Hand-over note after the visit to a mountain-bike wholesaler

The customer wants a nine-speed cassette, the stack of sprockets on a bicycle's rear wheel, for hill riders who replace worn ones. They expect to sell 30,000 a year and will pay a factory cost of up to 30 dollars each.

**What it must fit**
- The standard nine-spline hub: 34.5 mm over the splines, 32.2 mm at their roots, 35 mm long from its shoulder, with one wide groove. The hub's end has an internal thread, 30.5 mm by 24 to the inch.
- The workshop tool with 12 splines, 23.5 mm across, used at 40 N m.
- A nine-speed chain: pitch 12.7 mm, rollers 7.75 mm, 2.18 mm wide inside and 6.6 mm outside. The shifter moves it 4.35 mm a click.
- A derailleur that takes up to 34 teeth. The spokes leave 2 mm behind the largest sprocket.

**What riders and mechanics ask**
- A gear range of at least 2.5 to 1, with no step over 20 percent.
- On a shift to a larger sprocket, the chain should find a place to climb within two thirds of a turn.
- A chain pull of 1,800 N in hard climbing, with a margin of 1.5 before anything yields.
- No more than 420 g.
- At most eight loose items to put on the hub, each fitting one way only.
- It must not work loose, and must come off again with the same tool.
- It lives in rain, mud and road salt, and should outlast three chains.

The maker is a stamping and machining shop. It has no furnace for ageing light alloys, so any such treatment has to be bought in.

The designer's answer:

**What the chain and the hub leave me**

The worst torque is on the largest sprocket. With 34 teeth its pitch radius is 12.7 / (2 sin(180°/34)) = 68.8 mm, so 1,800 N gives 124 N m. The smallest sprocket is limited by the hub. With 11 teeth the roller seats would lie at a radius of 18.6 mm, only 1.2 mm outside the spline grooves. With 12 they lie at 20.6 mm and leave 3.2 mm. I choose 12-14-16-18-20-23-26-30-34: a range of 2.83, with a largest step of 16.7 percent.

Each click is 4.35 mm, which I divide into a 1.8 mm plate and a 2.55 mm gap. The plate has 0.38 mm of play inside the chain. The chain overhangs the plate by (6.6 - 1.8) / 2 = 2.4 mm a side, so when centred it passes the next sprocket with only 0.15 mm to spare. Nothing may stand proud of an outer face where the neighbour's chain runs.

**Nine plates or three carriers**

The simplest stack is nine splined steel plates with loose spacers. As plain discs, the three largest alone weigh about 460 g. Windows would cure that, but not the splines. Each key overlaps the hub's splines by 0.95 mm, so a 1.8 mm plate has 9 × 0.95 × 1.8 = 15 mm² to carry 124 N m / 16.8 mm = 7,400 N. That is 480 MPa on the hub. It also makes far more than eight loose items.

Cutting the whole stack from one piece of steel removes the loose items, but a cylinder that encloses it weighs 4.5 kg. Milling some 4 kg away from each one cannot be paid for at 30 dollars.

So the six large sprockets become narrow rings, riveted in pairs to three aluminium carriers. The large carrier's boss is 9.7 mm long, which brings the spline pressure down to about 90 MPa. Sprockets 16, 14 and 12 have less torque and stay loose on their own splines. The bosses are two steps long, and sprockets 14 and 12 carry their own collars, so there are no spacers. The large boss has 1.0 mm more at the hub's shoulder, for the spokes: with its play the chain reaches 2.6 mm behind the largest sprocket, and a boss that ended level with the sprocket would leave it only 2 mm.

**Rings that carry the pull**

Titanium alloy would suit the mass. The four largest rings need about 0.48 kg of strip per cassette, and at something like 50 dollars a kilogram that takes most of the budget. Pure titanium is cheaper but yields at roughly 300 MPa, and I estimate 500 to 590 MPa in these rings. I take C45 steel, hardened through to 48 HRC, and accept the mass.

A tooth on a small sprocket meets the chain more often: 34/12 = 2.8 times as often on the 12 as on the 34. The five smaller sprockets are therefore 16MnCr5, case-hardened 0.25 mm deep to 56 HRC. All nine are nickel plated and baked.

At this volume dies pay. The six rings and sprocket 16 are blanked from strip, with gates, pockets and tip bevels coined into one face. That asks for shallow gates and pockets (0.25 to 0.5 mm) and for holes no smaller than the plate is thick; the smallest is 2.0 mm. Broad tabs run from the rim to the rivets and brace it against the chain. Sprocket 16 has windows under six teeth, with 4.3 mm of steel left between them and the spline grooves.

Sprockets 14 and 12 are machined from 5 mm blanks, because of their collars. Their teeth are blanked over size and milled, since part of such a thick blanked edge is torn.

**Places to climb**

A shift gate is a pair of teeth thinned on the outer face, so that the chain can lean in and be lifted by the next full tooth. Sprockets 34 and 30 have four gates, 26 and 23 have three, and 20 to 14 have two. The longest wait is half a turn. A gate works only if the chain between two sprockets spans nearly a whole number of pitches, so every sprocket has a fixed angle to its neighbours. One key in each bore is 26° wide and the others 19°, which gives one position on the hub. The second arm of each carrier stands 2° out of step, so a ring cannot be riveted on at a wrong angle or upside down.

**Carriers and rivets**

The carriers are forged in 7075-T6, machined and anodised. Milling 90,000 of them a year from bar would waste most of the metal. The forging asks for 3° of draft and 1 mm of stock on the seats. The arms are milled to 2.55 mm at the seats, so they set the gap between their two rings. The large and middle carriers have five arms and the small one four.

The small carrier loads its rivets most. On sprocket 20 the torque is 1,800 × 40.6 mm = 73 N m. Four rivets at a radius of 27 mm take 677 N each from it, plus 450 N of direct pull: 1,130 N. With uneven sharing I allow 1,400 N, which is 101 MPa in a 4.2 mm shank. Screws would need locking and head room. The rivet heads are countersunk level with the outer face, because the next chain runs over them. The tails stand 1.0 mm below the lower ring, inside the path of any chain. The countersinks are cut, since coining them would push metal into the holes.

**Holding the stack**

An aluminium lockring screws into the hub and presses everything against the shoulder. The hub ends 2.75 mm below the flange, so the lockring reaches 7.3 mm down, to have 4.55 mm inside the hub. At 40 N m, with friction of 0.2 at thread and flange, it clamps with 40 / (0.2 × 0.032 m) = about 6 kN; good grease can nearly double that. Friction alone might let it creep back, so sprocket 12 has thirty ratchet teeth, 0.25 mm high, under the flange. Their ramps are long for tightening and their backs short. A 0.15 mm stainless washer keeps the turning flange off the steel face, and the teeth reach 0.1 mm past it. The washer is slit and sits behind the thread, so it stays on the lockring.

**Assembly**

Ring 34, the large carrier and ring 30 go into a keyed fixture, then the rivets, whose tails are upset. The other two pairs follow in the same way. Each unit is checked for rivet height, side run-out and spline fit. Then the three units, sprockets 16, 14 and 12, and the lockring with its washer are stacked.

**Check against the brief**

- Hub: met. The bores are 34.9 / 32.6 mm, 0.2 mm clear a side before plating. Sprocket 12 sits on only the last 1.75 mm of the splines, at 1,800 × 24.5 / 16.8 / 15.0 = about 175 MPa. Sprocket 16, a bare plate, presses on them with 1,800 × 32.5 / 16.8 / 15.4 = about 230 MPa, which may mark a soft hub. The buyer must say whether riders use aluminium hubs. If so, sprocket 16 needs a collar too, and the small carrier's boss must give up that length.
- Tool: met, with twelve notches 24 mm across.
- Chain and click: pitch and spacing are met, at 12.7 and 4.35 mm. Side clearance is to be tested: the chain's own play of 0.19 mm a side can use up the 0.15 mm, so it may rub on the next sprocket. The outer faces and rivet heads must be set back there by more than the missing 0.04 mm.
- Derailleur: met, with 34 teeth.
- Spokes: met. The longer boss makes the 2 mm into 3.0 mm. The tails take 1.0 mm of it and the chain 2.4 + 0.19 = 2.6 mm with its play, which leaves 0.4 mm for side run-out. The check of the large unit must reject any more. The whole stack stands 1.0 mm further out for this, so the chain's room between sprocket 12 and the frame is to be tested.
- Range and steps: met, 2.83 to 1 and at most 16.7 percent.
- Wait for a gate: met, half a turn at most. Shift quality is to be tested.
- 1,800 N with a margin of 1.5: missed if one thinned gate tooth takes the whole pull. I estimate 1,100 to 1,340 MPa there, about the limit of the steel. Before release the gates must become shallower and the steel stronger, both worked out for 2,700 N on one gate tooth; shifting and cost may suffer. First articles need a proof load of 2,700 N, which also tries the rivets. They would see 1.5 × 101 = 152 MPa, and soft 304 yields in shear at about 120 MPa, so harder drawn wire must be specified.
- Mass: met, 365 g.
- Loose items: met, seven, each fitting one way.
- Staying tight and coming off: to be tested. The lockring's neck is a weak spot. I estimate 400 MPa at 40 N m on a greased thread and 500 MPa at 50 N m, close to yield. The neck needs a thicker wall, or the lockring must be of steel, worked out for a greased thread.
- Weather and three chains: to be tested.
- Cost: not costed, so the limit of 30 dollars stays open until dies, forgings, strip and treatments are quoted. Steel rings, stamping, forged carriers and the absence of spacers serve it.

The carriers' strength depends on the T6 treatment, which must be ordered from the forge.

The model has none of the changes required before release: it still has the deeper gates, the full outer faces and the weak neck, the rivet wire has no set hardness, and the steel is still the one chosen above.

design.py (build123d, millimetres) builds the pieces and their assembly, and ends with product, the parts list, where each made piece names the folder of its shop programs. Its other words: bodies: what moves as one, the first standing still; joins: how the copies of a body hold; joints: a tree, each at 0 in the pose drawn; holds_by: the pair that keeps a setting, or hand, or load; order: each copy with the way it comes from, and how far; show: about six seconds of the product at work; set: formed after fitting; comes_out: pulls right out; hosted: borne by the machine named in part_of; part_of: the larger machine; yearly: how many are made in a year; spec: the ratings, loads, sizes and flows of such a product.

FILE: design.py
"""Nine-speed bicycle cassette, 12 to 34 teeth: six rings riveted in pairs to three carriers, three loose sprockets and a lockring."""
from math import cos, degrees, dist, pi, radians, sin, sqrt, tan

from build123d import *


# Teeth and spacing for a nine-speed chain, 1/2 x 11/128 inch (ISO 9633)
CHAIN_PITCH = 12.7
PLATE, GAP = 1.8, 2.55
STEP = PLATE + GAP
ROOT_DROP, SEAT_R, SEAT_PLAY = 3.9, 4.0, 0.8  # for rollers of 7.75
FLANK_ANGLE, TIP_R = 23, 0.7
BEVEL_ANGLE, BEVEL_LONG, BEVEL_SHORT = 30, 1.4, 0.9

# Teeth: angle of the first tooth, tip above the pitch circle, lightening hole, first tooth of each shift gate
SPROCKETS = {
    34: (3, 1.9, 2.5, (4, 12, 21, 29)),
    30: (0, 1.6, 2.5, (3, 10, 18, 25)),
    26: (11.5, 1.4, 2.2, (3, 12, 20)),
    23: (8.5, 1.3, 2.2, (2, 10, 17)),
    20: (6, 1.2, 2.0, (4, 14)),
    18: (20, 1.2, 2.0, (2, 11)),
    16: (18, 1.2, None, (1, 9)),
    14: (18.5, 1.2, 3.2, (0, 7)),
    12: (21.5, 1.1, None, ()),
}
MATT = (34, 30, 26, 23)
ALLOY, SHIM_STEEL = "aluminium 7075-T6", "stainless spring steel 301"
HOLE_DROP, HOLE_DROP_14 = 4.6, 6.2  # hole centres below the pitch circle
HOLE_BY_WINDOW, HOLE_TO_RIVET = 2.2, 5.5
POCKET_W, POCKET_DROP, POCKET_R = 4.8, 6.1, 0.6
POCKET_DEPTH = 0.25  # like the gates, shallow enough to be coined and to leave the rim its strength

# Recesses of a shift gate: depth, corner radius, corners as (pitches from its first tooth, height above the pitch circle)
STEPPED_GATE = [(0.5, 1, [(-0.3, 5), (-0.25, -7.2), (0.45, -7.2), (0.35, 5)]),
                (0.3, 3, [(0.1, 5), (0.1, -6.7), (0.85, -7.4), (1.15, -4.7), (1.5, -3.5), (1.5, 5)])]
LINK_GATE = [(0.4, 3, [(-0.75, 5), (-0.75, -7.8), (0, -6.5), (0.7, -7.7), (1.1, -4.7), (1.5, -3.4), (1.5, 5), (0.4, 5)])]

# Carriers: lower ring, upper ring, arms, angle of the first arm, radius of the rivets
CARRIERS = {"large": (34, 30, 5, 24, 51), "middle": (26, 23, 5, 24, 36.5), "small": (20, 18, 4, 22, 27)}
INDEX_ARM = -2  # the second arm stands out of step, so that a ring fits at one angle and one way up
# Webs that tie the arms together round the splines: radius, half angle of an arm, fillet at its root
WEBS = {"large": (25, 6, 10), "middle": (25, 12, 8), "small": (23, 25, 5)}
BOSS_D, BOSS_H, COLLAR_R = 38, 2 * STEP, 0.6  # bosses and spacer collars
FEET = {"large": 1, "middle": 0, "small": 0}  # extra boss at the hub's shoulder, which keeps the chain off the spokes
ARM_END_R, SEAT_REACH = 4.5, 5.5  # the seats end this far inside the rivets
DRAFT, FORGE_R, FORGE_STOCK, PARTING = 3, 2.1, 1, PLATE + GAP / 2

# Rings: inner radius; half angle and fillet of the rivet tabs, which brace the rim against the chain
RINGS = {34: (59.5, 66, 20), 30: (51.5, 35, 4), 26: (44, 60, 12), 23: (38, 50, 10), 20: (32, 45, 12), 18: (27.5, 35, 4)}
TAB_R = 5
# Windows: middle radius, width, angle between the end centres
WINDOWS = {34: (58.5, 4.5, 16), 26: (43, 3.5, 18), 16: (23.5, 3.5, 20)}
WINDOW_TEETH_16 = (4, 6, 8, 11, 13, 15)  # sprocket 16 has a window under each of these teeth

RIVET_HOLE, SINK_D = 4.2, 6.2  # for rivets of 4 mm wire with a raised 90 degree countersunk head
HEAD_D, HEAD_RISE, HEAD_RIM = 5.6, 0.2, 0.1
RIVET_TOP = STEP + PLATE
RIVET_GRIP = RIVET_TOP - (SINK_D - RIVET_HOLE) / 2
TAIL_D, TAIL_H, RIVET_R = 5.5, 1.0, 0.3

# Bore for the standard nine-spline HG freehub, 34.5 over the splines and 32.2 at their roots
SPLINE_MAJOR, SPLINE_MINOR, SPLINES, FREEHUB_L = 34.9, 32.6, 9, 35
KEY_ANGLE, INDEX_ANGLE, LEAD_IN, KEY_ROOT_R = 19, 257, 0.5, 0.4
INDEX_EXTRA = 7  # one wider key times the stack

# Lockring: the HG freehub's 30.5 mm x 24 tpi thread, and notches for the standard 12-spline tool, 23.5 across
THREAD_D, THREAD_PITCH = 30.5, 25.4 / 24
STUB_L, RELIEF_D, RELIEF_W, THREAD_LEAD = 7.3, 29.1, 2.6, 0.7
NECK_BORE, NECK_L, MOUTH_BORE = 24.2, 4, 27  # the wall is thickest behind the relief, where the clamping force bends it
FLANGE_D, FLANGE_H, FLAT_D, RIM_H, EDGE_BREAK = 40, 2.5, 31, 1.4, 0.2
SOCKET_D, SOCKET_H = 22, 3
NOTCHES, NOTCH_D, NOTCH_W, NOTCH_R, FIRST_NOTCH = 12, 24, 2.5, 0.6, 18
# Ratchet teeth stand on sprocket 12 outside the washer and reach past it into notches under the flange.
# The flange springs over their long ramps as it is tightened, and their short backs hold it
SERRATIONS, SERRATION_BORE, SERRATION_H, SERRATION_RAMP, SERRATION_BACK, RUN_OUT = 30, 37.2, 0.25, 2.5, 1.1, 0.7
# The washer is slit: it springs over the thread into its relief and stays on the lockring
WASHER_D, WASHER_BORE, WASHER_T, WASHER_SLIT, WASHER_R = 36, 29.5, 0.15, 0.6, 0.4
CATCH_ANGLE = degrees(SERRATION_BACK * WASHER_T / SERRATION_H / (FLANGE_D / 2))  # the notches lie against the backs of the teeth


def polar(radius, angle):
    return radius * cos(radians(angle)), radius * sin(radians(angle))


def turned(angles):
    return Locations(*[Rot(0, 0, angle) for angle in angles])


def pitch_radius(teeth):
    return CHAIN_PITCH / 2 / sin(pi / teeth)


def tip_radius(teeth):
    return pitch_radius(teeth) + SPROCKETS[teeth][1]


def tooth_angle(teeth, tooth):
    return SPROCKETS[teeth][0] + tooth * 360 / teeth


def full_teeth(teeth):
    """The teeth that no shift gate thins."""
    gates = SPROCKETS[teeth][3]
    return [k for k in range(teeth) if k not in gates and k - 1 not in gates]


def pocket_angles(teeth):
    full = full_teeth(teeth)
    return [tooth_angle(teeth, k + 0.5) for k in full if (k + 1) % teeth in full]


def gate_angles(teeth):
    return [tooth_angle(teeth, k) for k in SPROCKETS[teeth][3]]


def bevel_width(teeth):
    return BEVEL_LONG if teeth in MATT else BEVEL_SHORT


def material(teeth):
    return "steel C45" if teeth in MATT else "case-hardening steel 16MnCr5"


def carrier_of(teeth):
    return next(size for size, row in CARRIERS.items() if teeth in row[:2])


def arm_angles(size):
    arms, first = CARRIERS[size][2:4]
    return [first + k * 360 / arms + (INDEX_ARM if k == 1 else 0) for k in range(arms)]


def rivet_points(size):
    return [polar(CARRIERS[size][4], angle) for angle in arm_angles(size)]


def lightening_holes(teeth):
    """Centre and diameter of the hole under each full tooth: none over a rivet, a smaller one over a window."""
    holes, size = [], carrier_of(teeth)
    for k in full_teeth(teeth):
        at = polar(pitch_radius(teeth) - HOLE_DROP, tooth_angle(teeth, k))
        nearest = min(dist(at, rivet) for rivet in rivet_points(size))
        by_window = teeth in WINDOWS and nearest < 1.5 * CHAIN_PITCH
        if nearest > HOLE_TO_RIVET:
            holes.append((at, HOLE_BY_WINDOW if by_window else SPROCKETS[teeth][2]))
    return holes


def holes_14():
    return [polar(pitch_radius(14) - HOLE_DROP_14, tooth_angle(14, k)) for k in full_teeth(14)]


def tooth_outline(teeth):
    """Round roller seats with straight flanks up to short, flat tips."""
    slope, root = radians(FLANK_ANGLE), pitch_radius(teeth) - ROOT_DROP
    foot = SEAT_PLAY / 2 + SEAT_R * tan((pi / 2 - slope) / 2)
    ahead = root * cos(slope) + foot * sin(slope)
    flank = sqrt(ahead**2 + tip_radius(teeth) ** 2 - root**2 - foot**2) - ahead
    x, y = root + flank * cos(slope), foot + flank * sin(slope)
    gap = [(x, -y), (root, -foot), (root, foot), (x, y)]
    with BuildSketch() as outline:
        Polygon(*[Vector(corner).rotate(Axis.Z, tooth_angle(teeth, k + 0.5)) for k in range(teeth) for corner in gap], align=None)
        fillet(outline.vertices().sort_by_distance((0, 0, 0))[:2 * teeth], SEAT_R)
        fillet(outline.vertices().sort_by_distance((0, 0, 0))[-2 * teeth:], TIP_R)
    return outline.sketch


def spline_bore():
    keys = [INDEX_ANGLE + k * 360 / SPLINES for k in range(SPLINES)]
    with BuildSketch() as bore:
        Circle(SPLINE_MAJOR / 2)
        for key in keys:
            start, end = key - KEY_ANGLE / 2, key + KEY_ANGLE / 2 + (INDEX_EXTRA if key == INDEX_ANGLE else 0)
            Polygon((0, 0), polar(BOSS_D, start), polar(BOSS_D, end), align=None, mode=Mode.SUBTRACT)
        Circle(SPLINE_MINOR / 2)
        fillet(bore.vertices().sort_by_distance((0, 0, 0))[-2 * SPLINES:], KEY_ROOT_R)
    return bore.sketch


def wedge(centre, radius, half_angle, length):
    """A wedge that opens toward +x from a round nose about (centre, 0)."""
    apex = centre - radius / sin(radians(half_angle))
    side = length * tan(radians(half_angle))
    with BuildSketch() as shape:
        Polygon((apex, 0), (apex + length, -side), (apex + length, side), align=None)
        fillet(shape.vertices().sort_by(Axis.X)[0], radius)
    return shape.sketch


def ring_opening(teeth):
    """The middle of a ring, with one rivet tab for each arm of its carrier."""
    inner, half_angle, blend = RINGS[teeth]
    size = carrier_of(teeth)
    arms, _, rivets = CARRIERS[size][2:]
    tab = wedge(rivets, TAB_R, half_angle, inner - rivets + 2 * TAB_R)
    with BuildSketch() as opening:
        Circle(inner)
        with turned(arm_angles(size)):
            add(tab, mode=Mode.SUBTRACT)
        fillet(opening.vertices().sort_by_distance((0, 0, 0))[-2 * arms:], blend)
    return opening.sketch


def windows(teeth):
    radius, width, span = WINDOWS[teeth]
    with BuildLine() as middle:
        CenterArc((0, 0), radius, -span / 2, span)
    with BuildSketch() as slots:
        with turned([tooth_angle(16, k) for k in WINDOW_TEETH_16] if teeth == 16 else arm_angles(carrier_of(teeth))):
            SlotArc(middle.edge(), width)
    return slots.sketch


def gate_recesses(teeth):
    """Depth and outline of each recess of a gate whose first tooth lies on +x."""
    recesses = []
    for depth, radius, corners in STEPPED_GATE if teeth in MATT else LINK_GATE:
        with BuildSketch() as recess:
            Polygon(*[polar(pitch_radius(teeth) + up, along * 360 / teeth) for along, up in reversed(corners)], align=None)
            fillet(recess.vertices(), radius)
        recesses.append((depth, recess.sketch))
    return recesses


def shift_gates(teeth):
    """The recesses of all gates, as solids in the outer face."""
    return [extrude(Pos(0, 0, PLATE) * Rot(0, 0, angle) * recess, amount=depth, dir=(0, 0, -1))
            for depth, recess in gate_recesses(teeth) for angle in gate_angles(teeth)]


def tip_bevel(teeth, face, drop):
    """The ring that takes the edge off the tooth tips, on the face at that height."""
    start, end = tip_radius(teeth) - bevel_width(teeth), tip_radius(teeth) + 1
    with BuildPart() as bevel:
        with BuildSketch(Plane.XZ):
            Polygon((start, face), (end, face - drop * (end - start) * tan(radians(BEVEL_ANGLE))), (end, face), align=None)
        revolve(axis=Axis.Z)
    return bevel.part


def coinings(teeth):
    """What is struck into a flat sprocket: tip bevel, shift gates, and a pocket under each roller seat between full teeth."""
    with BuildPart() as pockets:
        with BuildSketch(Plane.XY.offset(PLATE)):
            with turned(pocket_angles(teeth)), Locations((pitch_radius(teeth) - POCKET_DROP / 2, 0)):
                RectangleRounded(POCKET_DROP, POCKET_W, POCKET_R)
        extrude(amount=-POCKET_DEPTH)
    return [tip_bevel(teeth, PLATE, 1), *shift_gates(teeth), pockets.part]


def flat_sprocket(teeth, cutouts, holes=()):
    outline, recesses = tooth_outline(teeth), coinings(teeth)
    with BuildPart() as sprocket:
        with BuildSketch():
            add(outline)
            add(cutouts, mode=Mode.SUBTRACT)
            for at, diameter in holes:
                with Locations(at):
                    Circle(diameter / 2, mode=Mode.SUBTRACT)
        extrude(amount=PLATE, dir=(0, 0, 1))
        add(recesses, mode=Mode.SUBTRACT)
    return sprocket.part


def make_ring(teeth):
    size = carrier_of(teeth)
    plate = flat_sprocket(teeth, [ring_opening(teeth), *([windows(teeth)] if teeth in WINDOWS else [])], lightening_holes(teeth))
    with BuildPart() as ring:
        add(plate)
        with Locations(*[(x, y, PLATE) for x, y in rivet_points(size)]):
            if teeth == CARRIERS[size][1]:  # the chain on the next sprocket runs over these heads
                CounterSinkHole(RIVET_HOLE / 2, SINK_D / 2, counter_sink_angle=90)
            else:
                Hole(RIVET_HOLE / 2)
    return ring.part


def make_sprocket_16():
    return flat_sprocket(16, [spline_bore(), windows(16)])


def collared_sprocket(teeth):
    outline, bore, recesses = tooth_outline(teeth), spline_bore(), [tip_bevel(teeth, 0, -1), *shift_gates(teeth)]
    with BuildPart() as sprocket:
        extrude(outline, amount=PLATE, dir=(0, 0, 1))
        add(recesses, mode=Mode.SUBTRACT)
        with BuildSketch():
            Circle(BOSS_D / 2)
        extrude(amount=-GAP)
        fillet(sprocket.edges().filter_by_position(Axis.Z, -0.01, 0.01).filter_by(GeomType.CIRCLE).sort_by(SortBy.LENGTH)[-1], COLLAR_R)
        extrude(bore, amount=STEP, both=True, mode=Mode.SUBTRACT)
    return sprocket.part


def make_sprocket_14():
    blank = collared_sprocket(14)
    with BuildPart() as sprocket:
        add(blank)
        with Locations(*holes_14()):
            Hole(SPROCKETS[14][2] / 2)
    return sprocket.part


def serration(run_out=0):
    """One ratchet tooth with its crest along +x; as a notch, it runs out at both ends."""
    inner, outer, over = SERRATION_BORE / 2, FLANGE_D / 2 + run_out, 2 * SERRATION_H
    with BuildPart() as tooth:
        with BuildSketch(Plane.YZ):
            Polygon((-SERRATION_BACK, 0), (SERRATION_RAMP, 0), (0, SERRATION_H), align=None)
        extrude(amount=FLANGE_D)
        with BuildSketch(Plane.XZ):
            Polygon((inner - run_out, 0), (outer, 0), (outer, over), (inner + run_out, over), align=None)
        extrude(amount=FLANGE_D, both=True, mode=Mode.INTERSECT)
    return tooth.part


def make_sprocket_12():
    blank, tooth = collared_sprocket(12), serration()
    with BuildPart() as sprocket:
        add(blank)
        with Locations((0, 0, PLATE)), PolarLocations(0, SERRATIONS):
            add(tooth)
    return sprocket.part


def carrier_outline(size):
    (arms, _, rivets), (web, spread, blend) = CARRIERS[size][2:], WEBS[size]
    length = rivets + ARM_END_R / sin(radians(spread)) - BOSS_D / 3
    arm = Rot(0, 0, 180) * wedge(-rivets, ARM_END_R, spread, length)
    with BuildSketch() as star:
        Circle(web)
        with turned(arm_angles(size)):
            add(arm)
        fillet(star.vertices().sort_by_distance((0, 0, 0))[:2 * arms], blend)
    return star.sketch


def carrier_forging(size):
    """Boss and arms with draft and stock, parted in the middle of the arms."""
    outline, slope, parting = carrier_outline(size), tan(radians(DRAFT)), Plane.XY.offset(PARTING)
    boss, end = BOSS_D / 2, CARRIERS[size][4] + 2 * ARM_END_R
    bottom, low, high, top = -FEET[size] - FORGE_STOCK, PLATE - FORGE_STOCK, STEP + FORGE_STOCK, BOSS_H + FORGE_STOCK
    roots = [(boss + low, low), (boss + (BOSS_H - high) * slope, high)]
    with BuildPart() as forging:
        extrude(parting * outline, amount=BOSS_H)
        draft(forging.faces().filter_by(Axis.Z, reverse=True), parting, DRAFT)
        mirror(about=parting)
        with BuildSketch(Plane.XZ) as section:
            Polygon((0, bottom), (boss - FORGE_STOCK, bottom), roots[0], (end, low), (end, high), roots[1], (boss - FORGE_STOCK * slope, top), (0, top), align=None)
            fillet([section.vertices().sort_by_distance(root)[0] for root in roots], FORGE_R)
        revolve(axis=Axis.Z, mode=Mode.INTERSECT)
    return forging.part


def make_carrier(size):
    forging, bore, rivets = carrier_forging(size), spline_bore(), CARRIERS[size][4]
    with BuildPart() as carrier:
        add(forging)
        split(bisect_by=Plane.XY.offset(-FEET[size]), keep=Keep.TOP)
        split(bisect_by=Plane.XY.offset(BOSS_H), keep=Keep.BOTTOM)
        with BuildSketch(Plane.XY, Plane.XY.offset(STEP)):  # the seats of the two rings
            Circle(rivets + 2 * ARM_END_R)
            Circle(rivets - SEAT_REACH, mode=Mode.SUBTRACT)
        extrude(amount=PLATE, mode=Mode.SUBTRACT)
        Hole(SPLINE_MINOR / 2)
        chamfer(carrier.edges(Select.LAST).filter_by(GeomType.CIRCLE), LEAD_IN)
        extrude(bore, amount=BOSS_H, both=True, mode=Mode.SUBTRACT)
        with Locations(*rivet_points(size)):
            Hole(RIVET_HOLE / 2)
    return carrier.part


def rivet_head():
    """Section from the shank to the crown, which lies level with the face of the upper ring."""
    rim = RIVET_TOP - HEAD_RISE
    return [(RIVET_HOLE / 2, RIVET_GRIP), (HEAD_D / 2, rim - HEAD_RIM), (HEAD_D / 2, rim), (0, RIVET_TOP)]


def make_rivet():
    """As set: shank and cone fill their holes, and the tail is upset under the lower ring."""
    *cone, rim, crown = rivet_head()
    with BuildPart() as rivet:
        with BuildSketch(Plane.XZ) as section:
            with BuildLine():
                Polyline(crown, (0, -TAIL_H), (TAIL_D / 2, -TAIL_H), (TAIL_D / 2, 0), (RIVET_HOLE / 2, 0), *cone, rim)
                TangentArc(crown, rim, tangent=(1, 0))
            make_face()
            fillet(section.vertices().filter_by_position(Axis.Y, -TAIL_H, 0).group_by(Axis.X)[-1], RIVET_R)
        revolve(axis=Axis.Z)
    return rivet.part


def tool_socket():
    with BuildSketch() as socket:
        Circle(SOCKET_D / 2)
        with PolarLocations(NOTCH_D / 4, NOTCHES, FIRST_NOTCH):
            RectangleRounded(NOTCH_D / 2, NOTCH_W, NOTCH_R)
    return socket.sketch


def make_lockring():
    socket, notch = tool_socket(), serration(RUN_OUT)
    rim, thread, step = FLANGE_D / 2, THREAD_D / 2, FLANGE_H - SOCKET_H
    with BuildPart() as lockring:
        with BuildSketch(Plane.XZ):
            Polygon((0, step), (NECK_BORE / 2, step), (NECK_BORE / 2, -NECK_L), (MOUTH_BORE / 2, -STUB_L), (thread - THREAD_LEAD, -STUB_L),
                    (thread, THREAD_LEAD - STUB_L), (thread, -RELIEF_W), (RELIEF_D / 2, -RELIEF_W), (RELIEF_D / 2, 0), (rim - EDGE_BREAK, 0),
                    (rim, EDGE_BREAK), (rim, RIM_H), (FLAT_D / 2, FLANGE_H), (0, FLANGE_H), align=None)
        revolve(axis=Axis.Z)
        extrude(socket, amount=FLANGE_H, both=True, mode=Mode.SUBTRACT)
        with PolarLocations(0, SERRATIONS, CATCH_ANGLE):
            add(notch, mode=Mode.SUBTRACT)
    return lockring.part


def washer_outline():
    with BuildSketch() as ring:
        Circle(WASHER_D / 2)
        Circle(WASHER_BORE / 2, mode=Mode.SUBTRACT)
        Rectangle(WASHER_D, WASHER_SLIT, align=(Align.MIN, Align.CENTER), mode=Mode.SUBTRACT)
        fillet(ring.vertices(), WASHER_R)
    return ring.sketch


def make_washer():
    outline = washer_outline()
    with BuildPart() as washer:
        extrude(outline, amount=WASHER_T)
    return washer.part


LEVEL = {teeth: TAIL_H + k * STEP for k, teeth in enumerate(SPROCKETS)}
TOP = LEVEL[12] + PLATE

if __name__ == "__main__":
    rivet = make_rivet()
    assembly = Compound(children=[
        Location((0, 0, LEVEL[34])) * make_carrier("large"),  # Large carrier-1
        Location((0, 0, LEVEL[34])) * make_ring(34),  # Sprocket 34T-1
        Location((0, 0, LEVEL[30])) * make_ring(30),  # Sprocket 30T-1
        Location((0, 0, LEVEL[26])) * make_carrier("middle"),  # Middle carrier-1
        Location((0, 0, LEVEL[26])) * make_ring(26),  # Sprocket 26T-1
        Location((0, 0, LEVEL[23])) * make_ring(23),  # Sprocket 23T-1
        Location((0, 0, LEVEL[20])) * make_carrier("small"),  # Small carrier-1
        Location((0, 0, LEVEL[20])) * make_ring(20),  # Sprocket 20T-1
        Location((0, 0, LEVEL[18])) * make_ring(18),  # Sprocket 18T-1
        *[Location((x, y, LEVEL[CARRIERS[size][0]])) * rivet for size in CARRIERS for x, y in rivet_points(size)],  # Rivet
        Location((0, 0, LEVEL[16])) * make_sprocket_16(),  # Sprocket 16T-1
        Location((0, 0, LEVEL[14])) * make_sprocket_14(),  # Sprocket 14T-1
        Location((0, 0, LEVEL[12])) * make_sprocket_12(),  # Sprocket 12T-1
        Location((0, 0, TOP)) * make_washer(),  # Lockring washer-1
        Location((0, 0, TOP + WASHER_T)) * make_lockring(),  # Lockring-1
    ])

UP, RIVETS = [0, 0, 1], {"large": range(1, 6), "middle": range(6, 11), "small": range(11, 15)}
bodies, units, joins = {}, [], []
for size, (lower, upper, *_) in CARRIERS.items():
    layers = [f"Sprocket {lower}T-1", f"{size.title()} carrier-1", f"Sprocket {upper}T-1"]
    rivets = [f"Rivet-{k}" for k in RIVETS[size]]
    bodies[f"{size} unit"] = layers + rivets
    units.append({"group": size, "steps": [{"put": layers[:1]}, *[{"put": put, "from": UP, "travel": 8 * k} for k, put in enumerate((layers[1:2], layers[2:], rivets), 1)]]})
    joins += [[rivet, layers[0], "stake"] for rivet in rivets]  # upset over the lower ring; the shanks also swell tight in arm and upper ring
bodies |= {"16T": ["Sprocket 16T-1"], "14T": ["Sprocket 14T-1"], "12T": ["Sprocket 12T-1"], "lockring": ["Lockring-1", "Lockring washer-1"]}
units.append({"group": "lockring", "steps": [{"put": ["Lockring-1"]}, {"put": ["Lockring washer-1"], "from": [0, 0, -1], "travel": 10}]})
joins.append(["Lockring washer-1", "Lockring-1", "snap"])
stacked = ["@middle", "@small", *bodies["16T"], *bodies["14T"], *bodies["12T"], "@lockring"]

# Each layer slides on the bicycle's freehub, the lockring screws into it, and on it they all turn as one with the chain.
stack, UNSCREWED = list(bodies)[:-1], 5 * 360
splines = [{"name": f"{upper} on splines", "type": "slide", "on": lower, "moves": upper, "at": [0, 0, 0], "axis": UP, "range": [0, FREEHUB_L],
            "after": {"lock": UNSCREWED}, "loose": True} for lower, upper in zip(stack, stack[1:])]

product = {
    "name": "Nine-speed bicycle cassette, 12-34",
    "yearly": 30000,
    "part_of": "bicycle rear hub",
    "pieces": {
        **{f"Sprocket {teeth}T": {"folder": f"sprocket_{teeth}", "material": material(teeth), "finish": "#8c8f8b nickel" if teeth in MATT else "#bcb2a8 nickel"} for teeth in SPROCKETS},
        **{f"{size.title()} carrier": {"folder": f"carrier_{size}", "material": ALLOY, "finish": "#27323d anodised aluminium"} for size in CARRIERS},
        "Rivet": {"folder": "rivet", "material": "stainless steel 304", "finish": "stainless steel", "set": True},
        "Lockring washer": {"folder": "washer", "material": SHIM_STEEL, "finish": "stainless steel"},
        "Lockring": {"folder": "lockring", "material": ALLOY, "finish": "#4f6272 anodised aluminium",
                     "threads": [{"male": True, "d": THREAD_D, "pitch": THREAD_PITCH, "from": [0, 0, -STUB_L], "to": [0, 0, -RELIEF_W]}]},
    },
    "bodies": bodies,
    "joins": joins,
    "joints": [*splines, {"name": "lock", "type": "screw", "on": "12T", "moves": "lockring", "at": [0, 0, TOP], "axis": UP, "pitch": THREAD_PITCH,
                          "range": [0, UNSCREWED], "hosted": True, "comes_out": True, "holds_by": ["Lockring-1", "Sprocket 12T-1"]}],
    "order": [*units, {"put": ["@large"]}, *[{"put": [put], "from": UP, "travel": travel} for put, travel in zip(stacked, (30, 60, 90, 100, 110, 120))]],
    "spec": {"size": [2 * tip_radius(34), 2 * tip_radius(34), TOP + WASHER_T + FLANGE_H], "grams": 365, "use": "bicycle, outdoor",
             "loads": [{"on": "Sprocket 34T-1", "newtons": 1800, "way": [1, 0, 0], "at": [0, pitch_radius(34), LEVEL[34] + PLATE / 2]},
                       {"joint": "lock", "newton_metres": 40}]},
    "show": [{"move": {"lock": UNSCREWED}, "seconds": 1.5}, {"move": {joint["name"]: 8 for joint in splines}, "seconds": 1.5},
             {"move": {joint["name"]: 0 for joint in splines}, "seconds": 1.5}, {"move": {"lock": 0}, "seconds": 1.5}],
}
